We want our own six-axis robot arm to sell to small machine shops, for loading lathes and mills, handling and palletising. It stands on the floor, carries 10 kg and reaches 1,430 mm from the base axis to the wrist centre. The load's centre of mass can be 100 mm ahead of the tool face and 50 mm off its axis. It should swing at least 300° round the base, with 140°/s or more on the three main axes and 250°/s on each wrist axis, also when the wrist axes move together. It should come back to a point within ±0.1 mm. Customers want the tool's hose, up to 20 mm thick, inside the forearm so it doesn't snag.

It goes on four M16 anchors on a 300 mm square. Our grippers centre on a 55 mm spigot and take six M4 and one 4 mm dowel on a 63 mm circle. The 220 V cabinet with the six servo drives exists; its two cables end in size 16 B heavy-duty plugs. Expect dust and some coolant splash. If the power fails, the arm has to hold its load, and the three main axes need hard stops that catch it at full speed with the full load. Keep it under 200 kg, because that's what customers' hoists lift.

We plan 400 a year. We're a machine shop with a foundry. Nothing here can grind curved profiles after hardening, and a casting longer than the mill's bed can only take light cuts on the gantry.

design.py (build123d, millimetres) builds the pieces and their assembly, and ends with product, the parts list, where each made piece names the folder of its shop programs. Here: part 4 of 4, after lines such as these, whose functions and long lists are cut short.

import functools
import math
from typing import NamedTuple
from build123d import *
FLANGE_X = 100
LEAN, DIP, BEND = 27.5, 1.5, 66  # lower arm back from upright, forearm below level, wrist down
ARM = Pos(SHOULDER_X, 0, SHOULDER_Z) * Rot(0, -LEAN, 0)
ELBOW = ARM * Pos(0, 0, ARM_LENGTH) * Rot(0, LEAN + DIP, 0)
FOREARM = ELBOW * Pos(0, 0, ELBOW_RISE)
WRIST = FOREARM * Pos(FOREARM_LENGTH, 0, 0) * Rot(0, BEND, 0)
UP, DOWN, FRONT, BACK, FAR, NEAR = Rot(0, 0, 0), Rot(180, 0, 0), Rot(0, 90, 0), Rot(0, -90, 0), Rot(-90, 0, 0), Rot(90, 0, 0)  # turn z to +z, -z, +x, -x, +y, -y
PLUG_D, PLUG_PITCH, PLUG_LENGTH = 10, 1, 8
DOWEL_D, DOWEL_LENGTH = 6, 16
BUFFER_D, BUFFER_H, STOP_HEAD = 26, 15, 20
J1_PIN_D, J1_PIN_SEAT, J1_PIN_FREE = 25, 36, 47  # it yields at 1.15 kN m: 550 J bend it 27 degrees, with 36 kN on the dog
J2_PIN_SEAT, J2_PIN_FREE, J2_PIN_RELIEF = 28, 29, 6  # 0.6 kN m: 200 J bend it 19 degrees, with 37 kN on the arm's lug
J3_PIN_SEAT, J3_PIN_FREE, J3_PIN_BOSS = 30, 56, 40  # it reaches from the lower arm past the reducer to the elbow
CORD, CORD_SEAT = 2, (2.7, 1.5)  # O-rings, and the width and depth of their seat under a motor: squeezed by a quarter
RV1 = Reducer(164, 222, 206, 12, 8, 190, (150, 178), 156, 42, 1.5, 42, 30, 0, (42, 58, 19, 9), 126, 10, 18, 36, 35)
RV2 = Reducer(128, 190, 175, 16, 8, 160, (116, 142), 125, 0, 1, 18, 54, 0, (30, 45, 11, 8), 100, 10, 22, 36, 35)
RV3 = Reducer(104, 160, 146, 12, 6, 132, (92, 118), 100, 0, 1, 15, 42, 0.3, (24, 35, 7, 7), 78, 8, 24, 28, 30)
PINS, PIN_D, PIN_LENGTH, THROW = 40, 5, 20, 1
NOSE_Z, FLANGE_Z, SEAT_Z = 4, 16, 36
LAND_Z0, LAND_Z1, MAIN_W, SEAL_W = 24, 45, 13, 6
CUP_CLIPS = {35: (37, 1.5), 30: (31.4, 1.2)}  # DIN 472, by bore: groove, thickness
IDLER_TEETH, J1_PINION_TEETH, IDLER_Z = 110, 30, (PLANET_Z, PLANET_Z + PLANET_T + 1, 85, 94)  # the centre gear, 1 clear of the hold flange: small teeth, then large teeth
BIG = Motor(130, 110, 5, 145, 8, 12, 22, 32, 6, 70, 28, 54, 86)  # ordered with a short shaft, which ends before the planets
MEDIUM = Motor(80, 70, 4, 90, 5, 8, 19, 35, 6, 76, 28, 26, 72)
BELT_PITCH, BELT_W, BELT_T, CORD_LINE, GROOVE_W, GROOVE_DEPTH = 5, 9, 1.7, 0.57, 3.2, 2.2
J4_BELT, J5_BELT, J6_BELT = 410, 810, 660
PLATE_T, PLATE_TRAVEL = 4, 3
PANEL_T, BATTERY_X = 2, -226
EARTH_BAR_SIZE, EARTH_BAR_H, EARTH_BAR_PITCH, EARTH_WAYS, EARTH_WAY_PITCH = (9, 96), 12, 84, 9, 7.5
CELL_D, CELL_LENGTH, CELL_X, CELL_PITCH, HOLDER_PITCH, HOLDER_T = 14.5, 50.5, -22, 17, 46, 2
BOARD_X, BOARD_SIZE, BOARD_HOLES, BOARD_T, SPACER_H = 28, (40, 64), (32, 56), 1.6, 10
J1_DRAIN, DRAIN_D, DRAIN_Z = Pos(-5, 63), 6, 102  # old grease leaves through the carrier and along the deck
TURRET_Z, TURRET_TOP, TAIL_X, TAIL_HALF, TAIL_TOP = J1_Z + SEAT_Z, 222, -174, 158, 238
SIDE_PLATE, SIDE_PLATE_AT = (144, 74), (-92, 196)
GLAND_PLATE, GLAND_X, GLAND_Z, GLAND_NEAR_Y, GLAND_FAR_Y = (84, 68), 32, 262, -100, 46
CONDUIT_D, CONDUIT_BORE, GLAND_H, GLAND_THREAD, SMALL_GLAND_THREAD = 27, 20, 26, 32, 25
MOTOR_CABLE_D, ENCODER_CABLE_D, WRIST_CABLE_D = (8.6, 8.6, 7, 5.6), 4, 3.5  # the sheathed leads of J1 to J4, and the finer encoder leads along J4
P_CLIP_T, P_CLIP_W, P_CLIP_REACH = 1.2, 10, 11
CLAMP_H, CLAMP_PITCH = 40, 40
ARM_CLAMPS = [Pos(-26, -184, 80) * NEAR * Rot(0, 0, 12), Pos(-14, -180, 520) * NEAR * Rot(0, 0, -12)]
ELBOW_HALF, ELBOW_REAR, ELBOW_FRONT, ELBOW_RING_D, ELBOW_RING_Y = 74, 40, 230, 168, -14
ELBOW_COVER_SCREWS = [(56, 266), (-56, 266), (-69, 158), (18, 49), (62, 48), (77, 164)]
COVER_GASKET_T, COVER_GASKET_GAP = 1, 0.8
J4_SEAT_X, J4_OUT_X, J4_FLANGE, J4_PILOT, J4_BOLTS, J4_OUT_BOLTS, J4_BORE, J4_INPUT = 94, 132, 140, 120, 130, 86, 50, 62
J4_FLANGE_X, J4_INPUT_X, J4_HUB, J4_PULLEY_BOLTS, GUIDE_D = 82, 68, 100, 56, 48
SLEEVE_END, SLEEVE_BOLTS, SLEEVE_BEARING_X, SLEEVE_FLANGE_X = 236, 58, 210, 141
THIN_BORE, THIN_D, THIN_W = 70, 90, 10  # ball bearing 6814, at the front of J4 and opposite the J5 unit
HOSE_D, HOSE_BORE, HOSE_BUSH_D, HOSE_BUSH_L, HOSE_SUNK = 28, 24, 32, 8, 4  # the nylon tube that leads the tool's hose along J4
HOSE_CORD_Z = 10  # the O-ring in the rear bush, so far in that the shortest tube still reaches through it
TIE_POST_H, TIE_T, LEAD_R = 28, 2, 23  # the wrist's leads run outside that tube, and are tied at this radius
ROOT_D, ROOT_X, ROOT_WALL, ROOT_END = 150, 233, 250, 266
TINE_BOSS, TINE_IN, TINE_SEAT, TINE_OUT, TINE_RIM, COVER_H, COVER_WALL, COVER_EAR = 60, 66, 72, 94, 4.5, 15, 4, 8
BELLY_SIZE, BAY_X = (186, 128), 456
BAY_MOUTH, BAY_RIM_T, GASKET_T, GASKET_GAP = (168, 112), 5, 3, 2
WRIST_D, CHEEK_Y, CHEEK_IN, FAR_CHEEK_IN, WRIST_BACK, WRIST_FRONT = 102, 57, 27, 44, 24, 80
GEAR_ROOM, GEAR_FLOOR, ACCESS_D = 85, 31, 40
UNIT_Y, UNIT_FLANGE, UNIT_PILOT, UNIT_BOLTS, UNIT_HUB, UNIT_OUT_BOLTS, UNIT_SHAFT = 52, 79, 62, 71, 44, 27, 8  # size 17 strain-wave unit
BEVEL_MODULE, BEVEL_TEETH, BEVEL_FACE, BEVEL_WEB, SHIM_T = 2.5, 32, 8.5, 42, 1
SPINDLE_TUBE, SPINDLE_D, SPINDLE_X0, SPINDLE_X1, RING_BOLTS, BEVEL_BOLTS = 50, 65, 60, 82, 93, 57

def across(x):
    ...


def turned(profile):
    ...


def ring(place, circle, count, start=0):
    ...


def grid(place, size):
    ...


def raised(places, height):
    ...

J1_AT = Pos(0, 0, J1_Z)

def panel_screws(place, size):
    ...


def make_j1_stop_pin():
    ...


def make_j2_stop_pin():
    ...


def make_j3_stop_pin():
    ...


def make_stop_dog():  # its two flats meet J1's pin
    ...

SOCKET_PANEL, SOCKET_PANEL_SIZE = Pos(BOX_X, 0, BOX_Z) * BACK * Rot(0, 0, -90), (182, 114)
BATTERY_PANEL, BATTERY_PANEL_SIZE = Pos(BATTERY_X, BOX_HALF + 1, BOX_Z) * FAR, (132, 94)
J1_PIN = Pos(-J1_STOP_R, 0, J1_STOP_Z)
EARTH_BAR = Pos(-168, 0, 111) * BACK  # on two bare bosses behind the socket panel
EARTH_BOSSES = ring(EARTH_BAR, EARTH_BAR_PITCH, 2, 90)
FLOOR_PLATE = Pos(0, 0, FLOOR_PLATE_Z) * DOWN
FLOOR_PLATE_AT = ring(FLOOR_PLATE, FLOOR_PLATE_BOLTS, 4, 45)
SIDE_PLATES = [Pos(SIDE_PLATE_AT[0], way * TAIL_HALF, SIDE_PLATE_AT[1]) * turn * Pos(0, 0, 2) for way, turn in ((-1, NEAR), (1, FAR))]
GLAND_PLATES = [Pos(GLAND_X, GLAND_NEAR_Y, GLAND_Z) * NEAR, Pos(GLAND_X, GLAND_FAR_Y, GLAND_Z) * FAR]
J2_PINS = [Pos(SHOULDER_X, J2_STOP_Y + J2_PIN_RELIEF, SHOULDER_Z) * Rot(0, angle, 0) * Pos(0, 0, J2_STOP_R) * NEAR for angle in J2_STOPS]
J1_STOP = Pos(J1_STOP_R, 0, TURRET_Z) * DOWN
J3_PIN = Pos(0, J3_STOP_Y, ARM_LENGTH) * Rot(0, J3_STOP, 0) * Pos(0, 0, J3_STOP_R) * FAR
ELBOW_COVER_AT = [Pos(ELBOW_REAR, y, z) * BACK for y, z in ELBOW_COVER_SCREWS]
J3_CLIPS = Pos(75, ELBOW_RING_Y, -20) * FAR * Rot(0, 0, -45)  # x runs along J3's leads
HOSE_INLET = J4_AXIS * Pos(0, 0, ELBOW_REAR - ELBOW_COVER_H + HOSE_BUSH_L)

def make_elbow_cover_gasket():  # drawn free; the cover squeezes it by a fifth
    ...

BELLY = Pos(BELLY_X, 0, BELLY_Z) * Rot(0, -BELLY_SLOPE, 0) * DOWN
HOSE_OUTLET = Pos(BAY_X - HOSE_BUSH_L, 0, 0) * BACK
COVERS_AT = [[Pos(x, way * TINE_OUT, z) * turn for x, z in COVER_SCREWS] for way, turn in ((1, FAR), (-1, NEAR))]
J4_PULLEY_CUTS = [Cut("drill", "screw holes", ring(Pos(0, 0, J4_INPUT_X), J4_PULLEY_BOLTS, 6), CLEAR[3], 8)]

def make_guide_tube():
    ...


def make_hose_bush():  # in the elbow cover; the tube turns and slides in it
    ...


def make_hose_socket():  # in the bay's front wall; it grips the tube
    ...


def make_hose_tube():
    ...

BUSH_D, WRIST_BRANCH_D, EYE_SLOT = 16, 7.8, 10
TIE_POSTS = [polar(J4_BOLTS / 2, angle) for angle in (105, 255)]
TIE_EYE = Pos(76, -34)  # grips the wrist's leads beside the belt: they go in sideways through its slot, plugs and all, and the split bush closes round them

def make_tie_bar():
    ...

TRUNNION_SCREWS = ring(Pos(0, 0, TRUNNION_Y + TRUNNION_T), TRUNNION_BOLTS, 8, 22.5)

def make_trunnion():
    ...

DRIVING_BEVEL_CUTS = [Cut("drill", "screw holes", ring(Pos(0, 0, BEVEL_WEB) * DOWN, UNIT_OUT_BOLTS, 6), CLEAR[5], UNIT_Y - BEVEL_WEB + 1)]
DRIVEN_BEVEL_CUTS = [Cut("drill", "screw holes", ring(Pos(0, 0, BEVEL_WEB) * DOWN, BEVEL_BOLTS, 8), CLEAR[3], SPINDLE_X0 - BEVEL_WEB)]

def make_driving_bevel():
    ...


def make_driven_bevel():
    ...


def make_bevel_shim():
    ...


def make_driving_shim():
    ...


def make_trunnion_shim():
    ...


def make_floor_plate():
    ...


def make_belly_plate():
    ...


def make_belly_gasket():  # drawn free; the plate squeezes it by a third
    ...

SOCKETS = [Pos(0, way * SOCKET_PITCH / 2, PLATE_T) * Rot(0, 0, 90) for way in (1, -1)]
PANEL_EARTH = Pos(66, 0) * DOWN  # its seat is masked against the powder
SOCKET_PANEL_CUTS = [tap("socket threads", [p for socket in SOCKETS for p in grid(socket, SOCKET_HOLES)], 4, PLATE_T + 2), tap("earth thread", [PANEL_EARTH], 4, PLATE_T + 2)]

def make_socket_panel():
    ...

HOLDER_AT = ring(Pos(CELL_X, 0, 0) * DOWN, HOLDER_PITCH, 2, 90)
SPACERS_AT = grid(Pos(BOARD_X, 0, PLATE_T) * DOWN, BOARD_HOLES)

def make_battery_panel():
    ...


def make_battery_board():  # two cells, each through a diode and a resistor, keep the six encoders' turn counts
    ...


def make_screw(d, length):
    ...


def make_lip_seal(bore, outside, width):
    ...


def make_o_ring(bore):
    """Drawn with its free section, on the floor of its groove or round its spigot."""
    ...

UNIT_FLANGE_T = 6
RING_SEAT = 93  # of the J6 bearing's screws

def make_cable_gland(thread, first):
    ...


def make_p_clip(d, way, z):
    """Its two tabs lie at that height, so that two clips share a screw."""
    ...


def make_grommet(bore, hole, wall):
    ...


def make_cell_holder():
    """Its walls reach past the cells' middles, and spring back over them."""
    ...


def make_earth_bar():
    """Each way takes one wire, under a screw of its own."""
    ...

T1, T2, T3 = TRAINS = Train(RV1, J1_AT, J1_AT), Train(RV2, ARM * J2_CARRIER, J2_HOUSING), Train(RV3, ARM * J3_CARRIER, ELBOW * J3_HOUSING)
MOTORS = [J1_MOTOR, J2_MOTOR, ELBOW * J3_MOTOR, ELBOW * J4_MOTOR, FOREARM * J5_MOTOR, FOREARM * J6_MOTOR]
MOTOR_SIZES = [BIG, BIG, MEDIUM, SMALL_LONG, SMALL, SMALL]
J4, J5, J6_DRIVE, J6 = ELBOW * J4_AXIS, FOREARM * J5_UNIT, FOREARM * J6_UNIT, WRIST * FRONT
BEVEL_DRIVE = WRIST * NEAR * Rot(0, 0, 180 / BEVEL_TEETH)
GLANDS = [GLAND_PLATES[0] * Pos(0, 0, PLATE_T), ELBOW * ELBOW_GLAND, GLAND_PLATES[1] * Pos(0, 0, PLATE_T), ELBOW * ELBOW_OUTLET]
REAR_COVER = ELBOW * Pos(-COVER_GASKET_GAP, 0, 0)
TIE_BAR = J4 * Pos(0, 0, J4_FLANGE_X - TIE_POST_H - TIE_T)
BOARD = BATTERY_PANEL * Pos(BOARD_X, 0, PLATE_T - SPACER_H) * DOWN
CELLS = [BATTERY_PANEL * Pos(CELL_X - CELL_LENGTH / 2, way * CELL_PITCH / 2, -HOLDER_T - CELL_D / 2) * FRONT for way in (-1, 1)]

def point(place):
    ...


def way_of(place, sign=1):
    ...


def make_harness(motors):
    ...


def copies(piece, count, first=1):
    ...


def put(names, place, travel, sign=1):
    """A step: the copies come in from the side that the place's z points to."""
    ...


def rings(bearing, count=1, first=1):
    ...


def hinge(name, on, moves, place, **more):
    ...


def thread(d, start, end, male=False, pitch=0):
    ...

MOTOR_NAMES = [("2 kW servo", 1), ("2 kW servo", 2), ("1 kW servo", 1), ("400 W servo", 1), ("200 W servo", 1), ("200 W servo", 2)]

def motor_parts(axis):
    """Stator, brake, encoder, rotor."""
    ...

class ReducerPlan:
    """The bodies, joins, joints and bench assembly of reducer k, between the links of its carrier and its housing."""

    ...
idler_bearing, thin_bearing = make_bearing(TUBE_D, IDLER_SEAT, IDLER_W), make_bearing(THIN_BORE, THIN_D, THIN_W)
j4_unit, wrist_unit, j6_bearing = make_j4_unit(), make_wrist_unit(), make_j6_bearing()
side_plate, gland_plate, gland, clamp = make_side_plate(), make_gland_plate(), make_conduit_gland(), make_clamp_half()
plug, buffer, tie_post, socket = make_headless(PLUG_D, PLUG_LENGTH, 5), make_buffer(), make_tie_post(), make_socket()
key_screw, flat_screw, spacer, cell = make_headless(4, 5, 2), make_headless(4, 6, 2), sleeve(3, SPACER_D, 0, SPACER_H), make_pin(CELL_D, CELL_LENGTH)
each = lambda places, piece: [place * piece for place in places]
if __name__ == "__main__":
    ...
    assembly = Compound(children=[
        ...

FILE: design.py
        J4 * make_guide_tube(),  # Guide tube-1
        *each(ring(J4 * Pos(0, 0, SLEEVE_FLANGE_X), J4_OUT_BOLTS, 8), make_screw(6, 16)),  # Sleeve screw
        *each((J4 * Pos(0, 0, SLEEVE_BEARING_X), J6_DRIVE * Pos(0, 0, CHEEK_Y - THIN_W)), thin_bearing[0]),  # Support bearing inner ring
        *each((J4 * Pos(0, 0, SLEEVE_BEARING_X), J6_DRIVE * Pos(0, 0, CHEEK_Y - THIN_W)), thin_bearing[1]),  # Support bearing outer ring
        J4 * Pos(0, 0, ELBOW_FRONT - 1) * DOWN * make_lip_seal(THIN_BORE, THIN_D, 7),  # J4 lip seal-1
        *each(ring(J4 * Pos(0, 0, ROOT_WALL), SLEEVE_BOLTS, 8, 22.5), make_screw(6, 25)),  # Forearm screw
        *[J4 * Pos(p.X, p.Y, J4_FLANGE_X) * DOWN * tie_post for p in TIE_POSTS],  # Tie post
        TIE_BAR * make_tie_bar(),  # Tie bar-1
        *[TIE_BAR * Pos(p) * DOWN * make_screw(4, 10) for p in TIE_POSTS],  # Tie bar screw
        REAR_COVER * HOSE_INLET * make_hose_bush(),  # Hose bush-1
        REAR_COVER * HOSE_INLET * Pos(0, 0, HOSE_CORD_Z) * make_o_ring(HOSE_D),  # Hose O-ring-1
        FOREARM * HOSE_OUTLET * make_hose_socket(),  # Hose socket-1
        FOREARM * HOSE_OUTLET * Pos(0, 0, -HOSE_SUNK) * make_hose_tube(),  # Hose tube-1

        J5 * wrist_unit[0],  # J5 circular spline-1
        WRIST * FAR * wrist_unit[1],  # J5 flexspline-1
        J5 * wrist_unit[2],  # J5 wave generator-1
        J6_DRIVE * wrist_unit[0],  # J6 circular spline-1
        BEVEL_DRIVE * wrist_unit[1],  # J6 flexspline-1
        J6_DRIVE * wrist_unit[2],  # J6 wave generator-1
        *[p * make_screw(4, 12) for place in (J5, J6_DRIVE) for p in ring(place * Pos(0, 0, TINE_SEAT + UNIT_FLANGE_T), UNIT_BOLTS, 8, 22.5)],  # Wrist unit screw
        *each(ring(WRIST * FAR * Pos(0, 0, FAR_CHEEK_IN) * DOWN, UNIT_OUT_BOLTS, 6), make_screw(5, 16)),  # J5 output screw
        J6_DRIVE * make_trunnion(),  # Trunnion-1
        J6_DRIVE * Pos(0, 0, TINE_SEAT) * Rot(0, 0, 22.5) * make_trunnion_shim(),  # Trunnion shim-1
        *[J6_DRIVE * place * make_screw(4, 16) for place in TRUNNION_SCREWS],  # Trunnion screw
        BEVEL_DRIVE * make_driving_bevel(),  # Driving bevel gear-1
        BEVEL_DRIVE * Pos(0, 0, UNIT_Y - SHIM_T) * make_driving_shim(),  # Driving shim-1
        *[BEVEL_DRIVE * place * make_screw(5, 16) for place in DRIVING_BEVEL_CUTS[0].places],  # Driving bevel screw
        J6 * make_driven_bevel(),  # Driven bevel gear-1
        J6 * Pos(0, 0, SPINDLE_X0 - SHIM_T) * make_bevel_shim(),  # Bevel shim-1
        *[J6 * place * make_screw(3, 25) for place in DRIVEN_BEVEL_CUTS[0].places],  # Driven bevel screw
        J6 * j6_bearing[0],  # J6 bearing inner ring-1
        J6 * j6_bearing[1],  # J6 bearing outer ring-1
        *each(ring(J6 * Pos(0, 0, RING_SEAT), RING_BOLTS, 8, 22.5), make_screw(3, 20)),  # J6 bearing screw
        J6 * Pos(0, 0, GEAR_FLOOR - 4) * make_lip_seal(SPINDLE_TUBE, SPINDLE_TUBE + 8, 4),  # J6 lip seal-1
        WRIST * NEAR * turned([(0, CHEEK_IN), (ACCESS_D, CHEEK_IN, 0.4), (ACCESS_D, GEAR_FLOOR), (ACCESS_D - 4, GEAR_FLOOR), (ACCESS_D - 4, CHEEK_IN + 1.5), (0, CHEEK_IN + 1.5)]),  # End cap-1

        *[FOREARM * p * make_screw(4, 16) for at in COVERS_AT for p in raised(at, COVER_EAR)],  # Belt cover screw
        ELBOW * across(ELBOW_REAR - (COVER_GASKET_GAP + COVER_GASKET_T) / 2).location * make_elbow_cover_gasket(),  # Elbow cover gasket-1
        *[REAR_COVER * p * make_screw(4, 12) for p in raised(ELBOW_COVER_AT, COVER_WALL)],  # Elbow cover screw
        FOREARM * BELLY * Pos(0, 0, (GASKET_GAP - GASKET_T) / 2) * make_belly_gasket(),  # Belly gasket-1
        FOREARM * BELLY * Pos(0, 0, GASKET_GAP) * make_belly_plate(),  # Belly plate-1
        *each(panel_screws(FOREARM * BELLY * Pos(0, 0, GASKET_GAP + PANEL_T), BELLY_SIZE), make_screw(4, 12)),  # Belly plate screw
        *each(SIDE_PLATES, side_plate),  # Side plate
        *[p * make_screw(5, 10) for place in raised(SIDE_PLATES, PANEL_T) for p in panel_screws(place, SIDE_PLATE)],  # Side plate screw
        *each(GLAND_PLATES, gland_plate),  # Gland plate
        *[p * make_screw(5, 12) for place in raised(GLAND_PLATES, PLATE_T) for p in panel_screws(place, GLAND_PLATE)],  # Gland plate screw
        *each(GLANDS[:2], gland),  # Conduit gland
        GLANDS[2] * make_cable_gland(GLAND_THREAD, 1),  # Cable gland-1
        GLANDS[3] * make_cable_gland(SMALL_GLAND_THREAD, 3),  # Elbow cable gland-1
        *[ARM * place * half * clamp for half in (UP, Pos(0, 0, CLAMP_H) * DOWN) for place in ARM_CLAMPS],  # Conduit clamp
        *[ARM * p * make_screw(5, 50) for place in raised(ARM_CLAMPS, CLAMP_H) for p in ring(place, CLAMP_PITCH, 2)],  # Clamp screw
        ELBOW * J3_CLIPS * make_p_clip(ENCODER_CABLE_D, 1, 0),  # Encoder lead clip-1
        ELBOW * J3_CLIPS * make_p_clip(MOTOR_CABLE_D[2], -1, 2 * P_CLIP_T),  # Motor lead clip-1
        ELBOW * J3_CLIPS * Pos(0, 0, 4 * P_CLIP_T) * make_screw(4, 12),  # Clip screw-1
        TIE_BAR * TIE_EYE * make_grommet(WRIST_BRANCH_D, BUSH_D, TIE_T),  # Strain relief-1
        J1_PIN * make_j1_stop_pin(),  # J1 stop pin-1
        *each(J2_PINS, make_j2_stop_pin()),  # J2 stop pin
        ARM * J3_PIN * make_j3_stop_pin(),  # J3 stop pin-1
        J1_STOP * make_stop_dog(),  # Stop dog-1
        *each(raised([J1_PIN], J1_PIN_FREE - BUFFER_H) + raised(J2_PINS, J2_PIN_FREE - BUFFER_H) + raised([ARM * J3_PIN], J3_PIN_FREE - BUFFER_H), buffer),  # Buffer
        EARTH_BAR * make_earth_bar(),  # Earth bar-1
        *each(raised(EARTH_BOSSES, EARTH_BAR_H), make_screw(5, 20)),  # Earth screw
        SOCKET_PANEL * PANEL_EARTH * make_screw(4, 6),  # Panel earth screw-1
        SOCKET_PANEL * make_socket_panel(),  # Socket panel-1
        SOCKET_PANEL * SOCKETS[0] * socket,  # Power socket-1
        SOCKET_PANEL * SOCKETS[1] * socket,  # Signal socket-1
        *[SOCKET_PANEL * p * make_screw(4, 8) for p in raised(SOCKET_PANEL_CUTS[0].places, 4)],  # Socket screw
        FLOOR_PLATE * make_floor_plate(),  # Floor plate-1
        *each(raised(FLOOR_PLATE_AT, PANEL_T), make_screw(4, 12)),  # Floor plate screw
        BATTERY_PANEL * make_battery_panel(),  # Battery panel-1
        *[p * make_screw(5, 12) for place, size in ((SOCKET_PANEL, SOCKET_PANEL_SIZE), (BATTERY_PANEL, BATTERY_PANEL_SIZE)) for p in raised(panel_screws(place, size), PLATE_T)],  # Panel screw
        *each(CELLS, cell),  # Cell
        BATTERY_PANEL * Pos(CELL_X, 0) * DOWN * make_cell_holder(),  # Cell holder-1
        *[BATTERY_PANEL * p * make_screw(3, 6) for p in raised(HOLDER_AT, HOLDER_T)],  # Holder screw
        *[BATTERY_PANEL * place * spacer for place in SPACERS_AT],  # Standoff
        BOARD * make_battery_board(),  # Battery board-1
        *each(grid(BOARD * Pos(0, 0, BOARD_T), BOARD_HOLES), make_screw(3, 6)),  # Board screw
    ])

    ORANGE, BLACK = "#e8482a paint", "black paint"
    made = lambda name, material, finish: {name: {"folder": name.lower().replace(" ", "_"), "material": material, "finish": finish}}
    unit = lambda name, bought, finish, **grams: {f"{name} {part.replace('_', ' ')}": {"bought": bought, "material": "steel", "finish": finish, "grams": g} for part, g in grams.items()}
    bearing = lambda name, bought, grams, finish="steel": unit(name, bought, finish, inner_ring=round(0.35 * grams), outer_ring=round(0.65 * grams))
    rubber = lambda bought, grams: {"bought": bought, "material": "rubber NBR", "finish": "black rubber", "grams": grams}
    nylon = lambda bought, grams, **more: {"bought": bought, "material": "PA6", "finish": "black plastic", "grams": grams, **more}
    steel = lambda bought, grams, finish="steel": {"bought": bought, "material": "steel", "finish": finish, "grams": grams}
    pieces = {}
    for row in [
            ("Base", "cast iron", BLACK), ("Turret", "ductile iron", ORANGE), ("Lower arm", "ductile iron", ORANGE),
            *((name, "aluminium A356", ORANGE) for name in ("Elbow housing", "Elbow cover", "Forearm", "Wrist housing")),
            *((name, "aluminium A356", BLACK) for name in ("J5 belt cover", "J6 belt cover")),
            *((f"J{k} {name}", "steel C45", "steel") for k in (1, 2, 3) for name in ("carrier", "hold flange")),
            *((f"J{k} {name}", "case-hardening steel 16MnCr5", "steel") for k in (1, 2, 3) for name in ("planet gear", "pinion")),
            *((name, "case-hardening steel 16MnCr5", "steel") for name in ("Crankshaft", "Centre gear")),
            *((f"J{k} stop pin", "structural steel S355", "blackened steel") for k in (1, 2, 3)), ("Stop dog", "alloy steel 42CrMo4", "blackened steel"),
            *((name, "acetal (POM)", "black plastic") for name in ("Guide tube", "Tube liner", "Hose bush", "Hose socket")),
            *((name, "steel C45", "blackened steel") for name in ("Cable tube", "Output sleeve", "Tool flange")),
            *((name, "aluminium 6061-T6", "aluminium") for name in ("Motor pulley", "Wrist pulley", "J4 pulley")),
            ("Trunnion", "aluminium 7075-T6", "aluminium"), ("Hose tube", "PA6", "black plastic"), ("Battery board", "FR4", "green"),
            ("Belly gasket", "foam", "black rubber"), ("J4 motor gasket", "foam", "black rubber"), ("Elbow cover gasket", "rubber NBR", "black rubber"),
            *((name, "mild steel S235", "zinc steel") for name in ("J4 motor plate", "Wrist motor plate", "Tie bar")),
            ("Side plate", "steel DC01", BLACK), ("Floor plate", "steel DC01", BLACK), *((f"{name} shim", "steel DC01", "steel") for name in ("Bevel", "Driving", "Trunnion")), ("Belly plate", "aluminium 5052-H32", BLACK),
            *((name, "mild steel S235", BLACK) for name in ("Gland plate", "Socket panel", "Battery panel"))]:
        pieces |= made(*row)
    pieces |= {name: {"bought": "ISO4762 " + size} for size, names in {  # grade 12.9, set with threadlocker
        "M3x6": ["Holder screw", "Board screw"], "M3x12": ["J4 pulley screw"], "M3x20": ["J6 bearing screw"], "M3x25": ["Driven bevel screw"],
        "M4x6": ["Panel earth screw"], "M4x8": ["Socket screw"], "M4x10": ["Tie bar screw"], "M4x12": ["Clip screw", "Floor plate screw", "Belly plate screw", "Small motor screw", "Motor plate screw", "Wrist unit screw", "Elbow cover screw"],
        "M4x16": ["Trunnion screw", "Belt cover screw"], "M5x10": ["Side plate screw"], "M5x12": ["Gland plate screw", "Panel screw"],
        "M5x16": ["J5 output screw", "Driving bevel screw"], "M5x20": ["J3 motor screw", "Earth screw"], "M5x22": ["J4 unit screw"], "M5x30": ["Pinion screw"], "M5x40": ["J2 pinion screw"], "M5x50": ["Clamp screw"],
        "M6x16": ["Sleeve screw"], "M6x20": ["J3 post screw"], "M6x25": ["Forearm screw"], "M6x35": ["J3 housing screw"],
        "M8x20": ["J1 post screw", "J2 post screw"], "M8x25": ["Large motor screw"], "M8x30": ["J3 output screw"], "M8x35": ["J1 housing screw", "J2 housing screw"],
        "M10x30": ["J1 output screw", "J2 output screw"]}.items() for name in names}
    for k, (t, housing_grams, disc_grams) in enumerate(zip(TRAINS, (3640, 3480, 2550), (820, 430, 280)), 1):
        bore, outside = t.rv.bearing
        cycloid_set = f"matched cycloid set for RV reducers, pin circle {t.rv.pin_circle}, 1 arcmin"
        pieces |= {f"J{k} pin housing": steel(f"{cycloid_set}: pin housing, nitrided, beds and bearing seats ground in one holding, with {PINS} rollers {PIN_D} x {PIN_LENGTH}", housing_grams, "blackened steel"),
                   f"J{k} cycloid disc": steel(f"{cycloid_set}: disc, 100Cr6 at 60 HRC, lobes and bores ground in pairs", disc_grams)}
        pieces |= bearing(f"J{k} main bearing", f"angular-contact ball bearing for RV reducers, to order, {bore} x {outside} x {MAIN_W}", round(1.5 * (bore + outside), -1))
        pieces |= {f"J{k} lip seal": rubber(f"rotary shaft seal for RV reducers, to order, {t.rv.hub} x {outside} x {SEAL_W}", outside // 4), f"J{k} O-ring": {"bought": f"ORING {t.rv.pilot - 2 * CORD}x{CORD}", "material": "rubber NBR"}}
    pieces |= {
        **unit("2 kW servo", "AC servo motor 220 V 2 kW, 6.37 N m, to 4500 rpm, 130 frame, short keyed shaft 22 x 32 to order, IP65, M23 and M17 sockets, shaft seal, 24 V brake, absolute encoder", BLACK, stator=4300, brake=1500, encoder=400, rotor=1900),
        **unit("1 kW servo", "AC servo motor 220 V 1 kW, 3.18 N m, to 6000 rpm, 80 frame, keyed shaft 19 x 35, IP65, M17 and M12 sockets, shaft seal, 24 V brake, absolute encoder", BLACK, stator=1700, brake=650, encoder=150, rotor=750),
        **unit("400 W servo", "AC servo motor 220 V 400 W, 1.27 N m, to 6000 rpm, 60 frame, IP65, M12 sockets, 24 V brake, absolute encoder", BLACK, stator=800, brake=380, encoder=60, rotor=360),
        **unit("200 W servo", "AC servo motor 220 V 200 W, 0.64 N m, to 6000 rpm, 60 frame, 24 V brake, absolute encoder", BLACK, stator=530, brake=380, encoder=60, rotor=260),
        **unit("J4", "strain wave reducer, size 32, 50:1, hollow shaft, crossed-roller output", "steel", circular_spline=1900, flexspline=800, wave_generator=500),
        **unit("J5", "strain wave reducer, size 17, 80:1, input shaft, crossed-roller output", "steel", circular_spline=390, flexspline=170, wave_generator=100),
        **unit("J6", "strain wave reducer, size 17, 50:1, input shaft, crossed-roller output", "steel", circular_spline=390, flexspline=170, wave_generator=100),
        "Crank bearing cone": steel("taper roller bearing 30202 P5, 15 x 35 x 11.75: cone with rollers", 35),
        "Crank bearing cup": steel("taper roller bearing 30202 P5, 15 x 35 x 11.75: cup", 19),
        "J3 crank bearing cone": steel("taper roller bearing for RV reducers, to order, 15 x 30 x 11.75: cone with rollers", 22),
        "J3 crank bearing cup": steel("taper roller bearing for RV reducers, to order, 15 x 30 x 11.75: cup", 15),
        "Thrust washer": steel("hardened thrust washer 15 x 33 x 1", 5),
        "J3 thrust washer": steel("hardened thrust washer 15 x 25 x 1", 2),
        "Crank shim": steel("shim ring DIN 988, 25 x 35, graded about 0.3", 1),
        "J3 crank shim": steel("shim ring DIN 988, 22 x 30, graded about 0.3", 1),
        **{f"{name} bevel gear": steel(f"matched mitre pair for robot wrists, module 2.5, 32 teeth, case-hardened, ground and lapped, 3 arcmin: {name.lower()} wheel", grams) for name, grams in (("Driving", 285), ("Driven", 365))},
        **bearing("Centre gear bearing", "ball bearing 6808 C3, 40 x 52 x 7", 33),
        **bearing("Support bearing", "sealed ball bearing 6814-2RS C4, 70 x 90 x 10", 135),
        **bearing("J6 bearing", "sealed crossed-roller bearing, flanged, 65 x 102", 620, "blackened steel"),
        "Cam bearing": steel("roller bearing for RV reducers, cage assembly 22 x 36 x 10, to order, 11 rollers 7 x 8 graded to the cam, C 22 kN", 32),
        "J3 cam bearing": steel("needle roller bearing for RV reducers, cage assembly 22 x 28 x 10, 18 rollers 3 x 8 graded to the cam, C 13 kN", 12),
        "Drain O-ring": {"bought": f"ORING {DRAIN_D + CORD}x{CORD}", "material": "rubber NBR"},
        "Hose O-ring": {"bought": f"ORING {HOSE_D}x{CORD}", "material": "rubber NBR"},
        "Dowel": {"bought": f"ISO2338 {DOWEL_D}x{DOWEL_LENGTH}"},
        "Planet clip": {"bought": "DIN6799 9"},
        "Tube circlip": {"bought": "circlip DIN 471, 40 x 1.75", "material": "spring steel", "finish": "blackened steel", "grams": 6, "flexible": True},
        **{name: {"bought": f"circlip DIN 472, {rv.cup} x {CUP_CLIPS[rv.cup][1]}", "material": "spring steel", "finish": "blackened steel", "grams": grams, "flexible": True}
           for name, rv, grams in (("Crank circlip", RV2, 4), ("J3 crank circlip", RV3, 2))},
        "Motor pulley set screw": {"bought": "ISO4026 M4x5"},
        "Wrist pulley set screw": {"bought": "ISO4026 M4x6"},
        "Standoff": {"bought": f"STANDOFF M3x{SPACER_H}"},
        **{f"{name} motor O-ring": {"bought": f"ORING {motor.spigot}x{CORD}", "material": "rubber NBR"} for name, motor in (("Large", BIG), ("J3", MEDIUM))},
        "Tube lip seal": rubber("rotary shaft seal 40 x 52 x 6", 9),
        "J4 lip seal": rubber("rotary shaft seal 70 x 90 x 7", 28),
        "J6 lip seal": rubber("rotary shaft seal 50 x 58 x 4", 5),
        "End cap": rubber("sealing end cap 40 x 4", 6),
        "Strain relief": rubber("split strain-relief bush for a 16 hole", 2),
        **{f"J{k} belt": {**rubber(f"toothed belt HTD {length}-5M-{BELT_W}", length // 28), "material": "rubber CR"} for k, length in ((4, J4_BELT), (5, J5_BELT), (6, J6_BELT))},
        "Buffer": rubber("rubber buffer sleeve 20 x 26 x 15, 90 Shore A", 4),
        "Grease plug": {"bought": "screw plug DIN 906 M10x1", "material": "steel", "finish": "zinc steel", "grams": 4, "threads": [thread(PLUG_D, UP, -PLUG_LENGTH, True, PLUG_PITCH)]},
        "Tie post": {"bought": "hexagon spacer M4 x 28, male and female", "material": "steel", "finish": "zinc steel", "grams": 9, "threads": [thread(4, UP, -6, True), thread(4, Pos(0, 0, TIE_POST_H), -10)]},
        "Conduit gland": nylon("conduit gland M32x1.5 for 20 bore conduit", 22, threads=[thread(GLAND_THREAD, UP, -10, True, 1.5)]),
        "Cable gland": nylon("cable gland M32x1.5, IP68, four-hole sealing insert", 28, threads=[thread(GLAND_THREAD, UP, -10, True, 1.5)]),
        "Elbow cable gland": nylon("cable gland M25x1.5, IP68, four-hole sealing insert", 18, threads=[thread(SMALL_GLAND_THREAD, UP, -10, True, 1.5)]),
        **{f"{name} lead clip": nylon(f"P-clip for {d} mm cable, M4", 1) for name, d in (("Motor", MOTOR_CABLE_D[2]), ("Encoder", ENCODER_CABLE_D))},
        "Conduit clamp": nylon("half shell of a split clamp for 20 bore conduit", 11),
        **{f"{name} socket": {"bought": f"heavy-duty bulkhead socket, size 16 B, 40 poles and earth, {rating}, crimp contacts, coding pins, two levers", "material": "aluminium", "finish": "grey paint", "grams": 230}
           for name, rating in (("Power", "16 A 500 V"), ("Signal", "10 A 250 V"))},
        "Earth bar": {"bought": f"earth terminal bar, {EARTH_WAYS} ways for 0.34 to 6 mm2, two M5 fixings", "material": "brass", "finish": "brass", "grams": 80},
        "Cell holder": nylon("battery holder for two AA cells, with four leads", 9),
        "Cell": {"bought": "lithium primary cell ER14505, AA, 3.6 V", "material": "steel", "finish": "blue plastic", "grams": 19},
    }
    for (name, _), motor in zip(MOTOR_NAMES, MOTOR_SIZES):
        pieces[f"{name} rotor"] |= {"finish": "steel", "threads": [thread(5, Pos(0, 0, motor.shaft_length), -15)]}
    for name in ("J5", "J6"):
        pieces[f"{name} flexspline"]["threads"] = [thread(5, p, 10) for p in ring(Pos(0, 0, UNIT_Y), UNIT_OUT_BOLTS, 6)]
    pieces["J4 flexspline"]["threads"] = [thread(6, p, -10) for p in ring(Pos(0, 0, J4_OUT_X), J4_OUT_BOLTS, 8)]
    pieces["J4 wave generator"]["threads"] = [thread(3, p, 8) for p in J4_PULLEY_CUTS[0].places]
    pieces["J4 circular spline"]["threads"] = [thread(4, Pos(p.X, p.Y, J4_FLANGE_X), 9) for p in TIE_POSTS]

    R1, R2, R3 = ReducerPlan(1, "base", "turret"), ReducerPlan(2, "lower arm", "turret"), ReducerPlan(3, "lower arm", "elbow")
    M1, M2, M3, M4, M5, M6 = motors = [motor_parts(k) for k in range(1, 7)]
    bodies = {
        "base": ["Base-1", *R1.carrier],
        "turret": ["Turret-1", *R1.housing, *R2.housing, *M1[:3], *M2[:3], *copies("Large motor screw", 8), *copies("Large motor O-ring", 2), "Tube lip seal-1", "Grease plug-1", *copies("Grease plug", 2, 3), *copies("Side plate", 2),
                   *copies("Side plate screw", 8), *copies("Gland plate", 2), *copies("Gland plate screw", 8), "Conduit gland-1", "Cable gland-1", *copies("Buffer", 2, 2), *copies("J2 stop pin", 2), "Stop dog-1"],
        "lower arm": ["Lower arm-1", *R2.carrier, *R3.carrier, *copies("Conduit clamp", 4), *copies("Clamp screw", 4), "J3 stop pin-1", "Buffer-4"],
        "elbow": ["Elbow housing-1", *R3.housing, *M3[:3], *M4[:3], *copies("J3 motor screw", 4), *copies("Small motor screw", 4), "J4 motor plate-1", *copies("Motor plate screw", 3), "J4 belt-1",
                  "J4 circular spline-1", *copies("J4 unit screw", 12), "Support bearing outer ring-1", "J4 lip seal-1", *copies("Tie post", 2), "Tie bar-1", *copies("Tie bar screw", 2),
                  "Elbow cover-1", *copies("Elbow cover screw", len(ELBOW_COVER_SCREWS)), "Conduit gland-2", "Elbow cable gland-1", "Strain relief-1", "Hose bush-1", "Hose O-ring-1", "J3 motor O-ring-1", *copies("Grease plug", 2, 5),
                  "Motor lead clip-1", "Encoder lead clip-1", "Clip screw-1", "J4 motor gasket-1", "Elbow cover gasket-1"],
        "forearm": ["Forearm-1", "J4 flexspline-1", "Output sleeve-1", "Guide tube-1", *copies("Sleeve screw", 8), *copies("Support bearing inner ring", 2), *copies("Forearm screw", 8),
                    *M5[:3], *M6[:3], *copies("Small motor screw", 8, 5), *copies("Wrist motor plate", 2), *copies("Motor plate screw", 6, 4), "J5 belt-1", "J6 belt-1",
                    "J5 circular spline-1", "J6 circular spline-1", *copies("Wrist unit screw", 16), "Trunnion-1", "Trunnion shim-1", *copies("Trunnion screw", 8),
                    "J5 belt cover-1", "J6 belt cover-1", *copies("Belt cover screw", 10), "Belly gasket-1", "Belly plate-1", *copies("Belly plate screw", 4), "Hose socket-1", "Hose tube-1"],
        "wrist": ["Wrist housing-1", "J5 flexspline-1", *copies("J5 output screw", 6), "Support bearing outer ring-2", "J6 bearing outer ring-1", *copies("J6 bearing screw", 8), "J6 lip seal-1", "End cap-1", "Grease plug-7"],
        "flange": ["Tool flange-1", "J6 bearing inner ring-1", "Driven bevel gear-1", "Bevel shim-1", *copies("Driven bevel screw", 8)],
        "J6 bevel": ["Driving bevel gear-1", "Driving shim-1", "J6 flexspline-1", *copies("Driving bevel screw", 6)],
        "centre gear": ["Centre gear-1", *copies("Centre gear bearing outer ring", 2)],
        "J1 rotor": [M1[3], "J1 pinion-1", "Pinion screw-1"],
        "J2 rotor": [M2[3], "J2 pinion-1", "J2 pinion screw-1"],
        "J3 rotor": [M3[3], "J3 pinion-1", "Pinion screw-2"],
        **{f"J{k + 3} rotor": [motors[k + 2][3], f"Motor pulley-{k}", f"Motor pulley set screw-{k}"] for k in (1, 2, 3)},
        "J4 input": ["J4 wave generator-1", "J4 pulley-1", *copies("J4 pulley screw", 6)],

        **{f"J{k + 4} input": [f"J{k + 4} wave generator-1", f"Wrist pulley-{k}", f"Wrist pulley set screw-{k}"] for k in (1, 2)},
        **R1.bodies, **R2.bodies, **R3.bodies,
    }
    joins = [*R1.joins, *R2.joins, *R3.joins, ["Tube circlip-1", "Cable tube-1", "snap"], ["Strain relief-1", "Tie bar-1", "snap"],
             *([name, "Cell holder-1", "snap"] for name in copies("Cell", 2)), *([a, b, "press"] for a, b in [
        ("Cable tube-1", "J1 carrier-1"), ("Tube lip seal-1", "Turret-1"), ("J4 lip seal-1", "Elbow housing-1"), ("J6 lip seal-1", "Wrist housing-1"), ("End cap-1", "Wrist housing-1"),
        *((name, "Cable tube-1") for name in copies("Centre gear bearing inner ring", 2)), *((name, "Centre gear-1") for name in copies("Centre gear bearing outer ring", 2)),
        *zip(rings("Support bearing", 2), ("Output sleeve-1", "Trunnion-1", "Elbow housing-1", "Wrist housing-1")), *((name, "Battery panel-1") for name in copies("Standoff", 4)),
        *((name, "Cable tube-1") for name in copies("Tube liner", 2)), ("Hose bush-1", "Elbow cover-1"), ("Hose socket-1", "Forearm-1"), ("Hose tube-1", "Hose socket-1"), ("J1 stop pin-1", "Base-1"),
        *((name, "Turret-1") for name in ("Stop dog-1", *copies("J2 stop pin", 2))), ("J3 stop pin-1", "Lower arm-1"),
        *zip(copies("Buffer", 4), ("J1 stop pin-1", *copies("J2 stop pin", 2), "J3 stop pin-1"))])]

    def belt_motor(k, plate_name):
        at = MOTORS[k + 2]
        return {"group": f"J{k + 3} motor", "steps": [
            {"put": motors[k + 2]}, put(plate_name, at, 40), put(copies("Small motor screw", 4, 4 * k - 3), at, 135, -1), put(f"Motor pulley-{k}", at, 30), put(f"Motor pulley set screw-{k}", at * FRONT, 15)]}

    order = [  # the belts are endless and are slipped over the slackened motors' pulleys
        *R1.groups, *R2.groups, *R3.groups,
        *({"group": f"J{k + 1} motor", "steps": [{"put": motors[k]}, put(cord, MOTORS[k], 35), put(f"J{k + 1} pinion-1", MOTORS[k], 35), put(screw, MOTORS[k], 45)]}
          for k, (cord, screw) in enumerate(zip([*copies("Large motor O-ring", 2), "J3 motor O-ring-1"], ["Pinion screw-1", "J2 pinion screw-1", "Pinion screw-2"]))),
        belt_motor(1, "J4 motor plate-1"), belt_motor(2, "Wrist motor plate-1"), belt_motor(3, "Wrist motor plate-2"),
        {"group": "centre gear", "steps": [{"put": ["Centre gear-1"]}, put(rings("Centre gear bearing"), DOWN, 15), put(rings("Centre gear bearing", 1, 2), UP, 15)]},
        {"group": "turret", "steps": [{"put": ["Turret-1"]}, put("Tube lip seal-1", DOWN, 80), put("Stop dog-1", DOWN, 40), put(copies("J2 stop pin", 2), NEAR, 40), put(copies("Buffer", 2, 2), NEAR, 20)]},
        {"group": "J1", "steps": [
            {"put": ["@J1 reducer"]}, put("Cable tube-1", DOWN, 120), put("Tube liner-1", UP, 65), put("Tube liner-2", DOWN, 65), put("@centre gear", UP, 55), {"put": ["Tube circlip-1"], "in_place": "opened"},
            put("@turret", UP, 90), put(copies("J1 housing screw", RV1.bolts), DOWN, 45)]},
        {"group": "lower arm", "steps": [{"put": ["Lower arm-1"]}, put("J3 stop pin-1", FAR, 40), put("Buffer-4", FAR, 20)]},
        {"group": "J4 unit", "steps": [
            {"put": [f"J4 {part}-1" for part in ("circular spline", "flexspline", "wave generator")]}, put("Guide tube-1", J4, 85), put("Output sleeve-1", J4, 15), put(copies("Sleeve screw", 8), J4, 25),
            put("J4 pulley-1", J4, 25, -1), put(copies("J4 pulley screw", 6), J4, 20, -1)]},
        {"group": "elbow", "steps": [
            {"put": ["Elbow housing-1"]}, put("@J3 reducer", NEAR, 50), put(copies("J3 housing screw", RV3.bolts), NEAR, 45), put("@J3 motor", FAR, 70), put(copies("J3 motor screw", 4), FAR, 25),
            put(copies("Grease plug", 2, 5), FAR, 15), put("@J4 unit", J4, 210, -1), put(copies("J4 unit screw", 12), J4, 70, -1), put(rings("Support bearing"), J4, 35), put("J4 lip seal-1", J4, 20),
            {"put": ["Elbow cable gland-1"], "path": [way_of(ELBOW, -12), way_of(FAR, 145)]},
            put("J4 motor gasket-1", J4, 65, -1), put("@J4 motor", J4, 195, -1), put(copies("Motor plate screw", 3), J4, 65, -1), {"put": ["J4 belt-1"], "in_place": "wound"}, put(copies("Tie post", 2), J4, 55, -1),
            put("Tie bar-1", J4, 20, -1), put(copies("Tie bar screw", 2), J4, 25, -1), put("Conduit gland-2", NEAR, 15)]},
        {"group": "spindle", "steps": [
            {"put": ["Tool flange-1"]}, put(rings("J6 bearing"), J6, 80, -1), put("Bevel shim-1", J6, 40, -1), put("Driven bevel gear-1", J6, 40, -1), put(copies("Driven bevel screw", 8), J6, 45, -1)]},
        {"group": "wrist", "steps": [  # the flanges of the J6 bearing and the J6 unit are set on liquid gasket, which is no piece here; so are the belt covers, the gland plates and the base's three plates
            {"put": ["Wrist housing-1"]}, put("J6 lip seal-1", J6, 60), put("@spindle", J6, 60), put(copies("J6 bearing screw", 8), J6, 25), put("Grease plug-7", WRIST, 15, -1)]},
        {"group": "J6 drive", "steps": [
            {"put": ["Trunnion-1"]}, put([f"J6 {part}-1" for part in ("circular spline", "flexspline", "wave generator")], NEAR, 30), put(copies("Wrist unit screw", 8, 9), NEAR, 20),
            put(rings("Support bearing", 1, 2), FAR, 15), put("Driving shim-1", FAR, 15), put("Driving bevel gear-1", FAR, 15), put(copies("Driving bevel screw", 6), FAR, 30)]},
        {"group": "socket panel", "steps": [{"put": ["Socket panel-1"]}, put(["Power socket-1", "Signal socket-1"], BACK, 20), put(copies("Socket screw", 8), BACK, 12), put("Panel earth screw-1", FRONT, 12)]},
        {"group": "battery panel", "steps": [
            {"put": ["Battery panel-1"]}, put(copies("Standoff", 4), FAR, 12), put("Battery board-1", NEAR, 12), put(copies("Board screw", 4), NEAR, 12),
            put("Cell holder-1", NEAR, 20), put(copies("Holder screw", 2), NEAR, 20), put(copies("Cell", 2), NEAR, 20)]},
        {"group": "elbow cover", "steps": [{"put": ["Elbow cover-1"]}, put("Hose bush-1", J4, 35), {"put": ["Hose O-ring-1"], "in_place": "opened"}]},
        {"group": "forearm", "steps": [{"put": ["Forearm-1"]}, put("Hose socket-1", J4, 230, -1)]},
        {"put": ["Base-1"]}, put("J1 stop pin-1", UP, 90), put("Buffer-1", UP, 20), put("Grease plug-2", FAR, 15), put(copies("Grease plug", 3, 8), UP, 50), put("Drain O-ring-1", UP, 40),
        put("Earth bar-1", BACK, 150), put(copies("Earth screw", 2), BACK, 150),
        put("@J1", UP, 50), put(copies("J1 output screw", 9), DOWN, 130),
        put("@J2 reducer", NEAR, 50), put(copies("J2 housing screw", RV2.bolts), NEAR, 45),
        put("@J1 motor", UP, 65), put(copies("Large motor screw", 4), UP, 30), put("@J2 motor", FAR, 75), put(copies("Large motor screw", 4, 5), FAR, 30),
        put("Grease plug-1", UP, 15), put(copies("Grease plug", 2, 3), FAR, 15),
        put("@lower arm", NEAR, 40), put(copies("J2 output screw", 9), NEAR, 70), put("@elbow", FAR, 30), put(copies("J3 output screw", 9), NEAR, 90),
        put("@forearm", J4, 15), {"put": copies("Forearm screw", 8), "path": [[70 * v for v in way_of(J4)], [0, 0, -130]]},
        put("@wrist", J4, 130), put([f"J5 {part}-1" for part in ("circular spline", "flexspline", "wave generator")], FAR, 50), put(copies("Wrist unit screw", 8), FAR, 35),
        put(copies("J5 output screw", 6), NEAR, 25), put("End cap-1", NEAR, 75), put("Trunnion shim-1", NEAR, 35), put("@J6 drive", NEAR, 70), put(copies("Trunnion screw", 8), NEAR, 35),
        *(step for k, out, at in ((1, FAR, J5), (2, NEAR, J6_DRIVE)) for step in (
            put(f"Wrist pulley-{k}", out, 25), put(f"Wrist pulley set screw-{k}", at * FRONT, 12), put(f"@J{k + 4} motor", out, 140), put(copies("Motor plate screw", 3, 3 * k + 1), out, 35),
            {"put": [f"J{k + 4} belt-1"], "in_place": "wound"})),
        put("Gland plate-1", NEAR, 15), put(copies("Gland plate screw", 4), NEAR, 15), put("Conduit gland-1", NEAR, 15), put(copies("Conduit clamp", 2), NEAR, 60),
        # The harnesses are drawn in and tied here; the far plate and its gland go on over the four free ends of the leads of J1 and J2
        put("Gland plate-2", FAR, 15), put(copies("Gland plate screw", 4, 5), FAR, 15), put("Cable gland-1", FAR, 15),
        put("Encoder lead clip-1", FAR, 15), put("Motor lead clip-1", FAR, 15), put("Clip screw-1", FAR, 20), put("Strain relief-1", J4, 20, -1),
        put(copies("Conduit clamp", 2, 3), NEAR, 60), put(copies("Clamp screw", 4), NEAR, 70), put("Hose tube-1", J4, 450, -1),
        put("@socket panel", BACK, 20), put(copies("Panel screw", 4), BACK, 15), put("@battery panel", FAR, 30), put(copies("Panel screw", 4, 5), FAR, 15),
        put("Floor plate-1", DOWN, 20), put(copies("Floor plate screw", 4), DOWN, 20),
        put("Elbow cover gasket-1", J4, 35, -1), put("@elbow cover", J4, 35, -1), put(copies("Elbow cover screw", len(ELBOW_COVER_SCREWS)), J4, 15, -1),
        put("Belly gasket-1", FOREARM * BELLY, 40), put("Belly plate-1", FOREARM * BELLY, 40), put(copies("Belly plate screw", 4), FOREARM * BELLY, 15),
        put("J5 belt cover-1", FAR, 20), put(copies("Belt cover screw", 5), FAR, 25), put("J6 belt cover-1", NEAR, 20), put(copies("Belt cover screw", 5, 6), NEAR, 25),
        put("Side plate-1", NEAR, 10), put(copies("Side plate screw", 4), NEAR, 15), put("Side plate-2", FAR, 10), put(copies("Side plate screw", 4, 5), FAR, 15),
    ]

    product = {
        "name": "Six-axis industrial robot arm, 10 kg, 1430 mm",
        "yearly": 400,
        "pieces": pieces,
        "bodies": bodies,
        "joins": joins,
        "tolerances": {"together": [[f"{j} carrier", f"{j} hold flange"] for j in ("J1", "J2", "J3")]},
        "joints": [
            hinge("J1", "base", "turret", Pos(0, 0, TURRET_Z), range=[-170, 170]),
            hinge("J2", "turret", "lower arm", T2.housing * Pos(0, 0, SEAT_Z), range=[LEAN - 42, LEAN + 155]),
            hinge("J3", "lower arm", "elbow", T3.housing * Pos(0, 0, SEAT_Z), range=[-80 - LEAN - DIP, 65 - LEAN - DIP]),  # an overrun runs on by 20 degrees, and from 89 the belt covers of a rolled forearm can touch the shoulder
            hinge("J4", "elbow", "forearm", J4 * Pos(0, 0, J4_OUT_X), range=[-150, 150]),
            hinge("J5", "forearm", "wrist", J5, range=[-105 - BEND, 130 - BEND]),
            hinge("J6", "wrist", "flange", J6 * Pos(0, 0, WRIST_FRONT), range=[-220, 220]),
            *R1.joints, *R2.joints, *R3.joints,
            hinge("centre gear", "base", "centre gear", J1_AT * Pos(0, 0, IDLER_Z[1])),
            *(hinge(f"J{k} rotor", link, f"J{k} rotor", MOTORS[k - 1]) for k, link in enumerate(("turret", "turret", "elbow", "elbow", "forearm", "forearm"), 1)),
            hinge("J4 input", "elbow", "J4 input", J4 * Pos(0, 0, J4_FLANGE_X)),
            hinge("J5 input", "forearm", "J5 input", J5 * Pos(0, 0, TINE_SEAT)),
            hinge("J6 input", "forearm", "J6 input", J6_DRIVE * Pos(0, 0, TINE_SEAT)),
            hinge("J6 bevel", "wrist", "J6 bevel", J6_DRIVE * Pos(0, 0, UNIT_Y)),  # its bearing is in the tine, on the J5 axis; its angle is counted from the wrist
        ],
        "loops": [*R1.loops, *R2.loops, *R3.loops],
        "couples": [  # where a spur mesh is marked "planet", its ratio takes in the cycloid stage behind it
            {"follows": "J1 rotor", "drive": "J1", "ratio": -T1.ratio * IDLER_TEETH / J1_PINION_TEETH, "between": ["J1 pinion-1", "Centre gear-1"], "planet": True},
            {"follows": "centre gear", "drive": "J1 rotor", "ratio": (1 - 1 / T1.ratio) * J1_PINION_TEETH / IDLER_TEETH, "between": ["Centre gear-1", "J1 pinion-1"], "planet": True},
            *({"follows": f"J1 crank {c}", "drive": "centre gear", "ratio": -RV1.sun / RV1.planet, "between": [f"J1 planet gear-{c}", "Centre gear-1"]} for c in (1, 2, 3)),
            {"follows": "J2 rotor", "drive": "J2", "ratio": -T2.ratio, "between": ["J2 pinion-1", "J2 planet gear-1"], "planet": True},
            {"follows": "J3 rotor", "drive": "J3", "ratio": T3.ratio, "between": ["J3 pinion-1", "J3 planet gear-1"], "planet": True},
            *({"follows": f"{j} crank {c}", "drive": j, "ratio": way * PINS, "between": [f"{j} planet gear-{c}", f"{j} pinion-1"], "planet": True} for j, way in (("J2", -1), ("J3", 1)) for c in (1, 2, 3)),
            *({"follows": f"J{k} disc {d}", "drive": f"J{k} crank 2", "ratio": -1, "between": [plan.cages[3 * d - 2], f"Crankshaft-{3 * k - 1}"], "planet": True}
              for k, plan in enumerate((R1, R2, R3), 1) for d in (1, 2)),
            {"follows": "J6 bevel", "drive": "J6", "ratio": -1, "between": ["Driving bevel gear-1", "Driven bevel gear-1"]},
            *({"follows": f"{j} input", "drive": drive, "ratio": -ratio, "between": [f"{j} wave generator-1", f"{j} flexspline-1"], "unit": True} for j, drive, ratio in (("J4", "J4", 50), ("J5", "J5", 80), ("J6", "J6 bevel", 50))),
            *({"follows": f"J{k + 3} rotor", "drive": f"J{k + 3} input", "between": [f"Motor pulley-{k}", pulley], "belt": f"J{k + 3} belt-1"} for k, pulley in enumerate(("J4 pulley-1", "Wrist pulley-1", "Wrist pulley-2"), 1)),
        ],
        "drives": [  # ratios 108, 121, 113, 120, 96 and 60; the first three at 82%, with twice that as their peak; the strain-wave units limit the others
            {"joint": "J1", "by": M1[::3], "rated": 565, "peak": 1130, "speed": 230, "brake": True},
            {"joint": "J2", "by": M2[::3], "rated": 630, "peak": 1260, "speed": 160, "brake": True},
            {"joint": "J3", "by": M3[::3], "rated": 290, "peak": 580, "speed": 296, "brake": True},
            {"joint": "J4", "by": M4[::3], "rated": 76, "peak": 216, "speed": 294, "brake": True},
            {"joint": "J5", "by": M5[::3], "rated": 29, "peak": 56, "speed": 294, "brake": True},
            {"joint": "J6", "by": M6[::3], "rated": 21, "peak": 44, "speed": 427, "brake": True, "with": "J5"},
        ],
        # The drives, their breaker, the stop button and its contactor are in the controller's cabinet; its two cables end at the base's sockets.
        # Rails: 220 V three-phase from each axis's servo drive, power socket (16 A a contact) to motors m1 to m6 (8, 8, 5.4, 2.5, 1.3 and 1.3 A rated; the drives limit it to twice that);
        # 24 V, 0.5 A from each drive's brake output, power socket to the same plugs; 5 V, 0.15 A and an RS-485 pair from each drive's encoder input, signal socket to e1 to e6;
        # 3.6 V, 0.2 mA from the two cells through the battery board to e1 to e6; earth from the power socket's earth contact to the bar on the base, and from there to each motor's frame, the signal socket and the panel.
        # Each encoder's screen runs on a pin of its own, from the encoder's case to the drive's earth.
        "harnesses": make_harness(motors),
        "tools": [{"on": "Tool flange-1", "at": point(J6 * Pos(0, 0, FLANGE_X)), "payload_kg": 10}],
        "order": order,
        "show": [
            {"move": {"J1": -40, "J2": 62, "J3": -30, "J4": 0, "J5": -9.5, "J6": -40}, "seconds": 1.4},
            {"move": {"J1": 15, "J2": 20, "J3": -35, "J4": 70, "J5": -20, "J6": 60}, "seconds": 1.2},
            {"move": {"J1": 75, "J2": 40, "J3": -45, "J4": -85, "J5": -110, "J6": 190}, "seconds": 1.3},
            {"move": {"J1": 95, "J2": 68, "J3": -42, "J4": 0, "J5": -3.5, "J6": 95}, "seconds": 1.2},
            {"move": {"J1": 0, "J2": 0, "J3": 0, "J4": 0, "J5": 0, "J6": 0}, "seconds": 1.4},
        ],
        "stands": False,
        "mounted": ["Base-1"],
        "spec": {"grams": 177000, "volts": 220},
    }
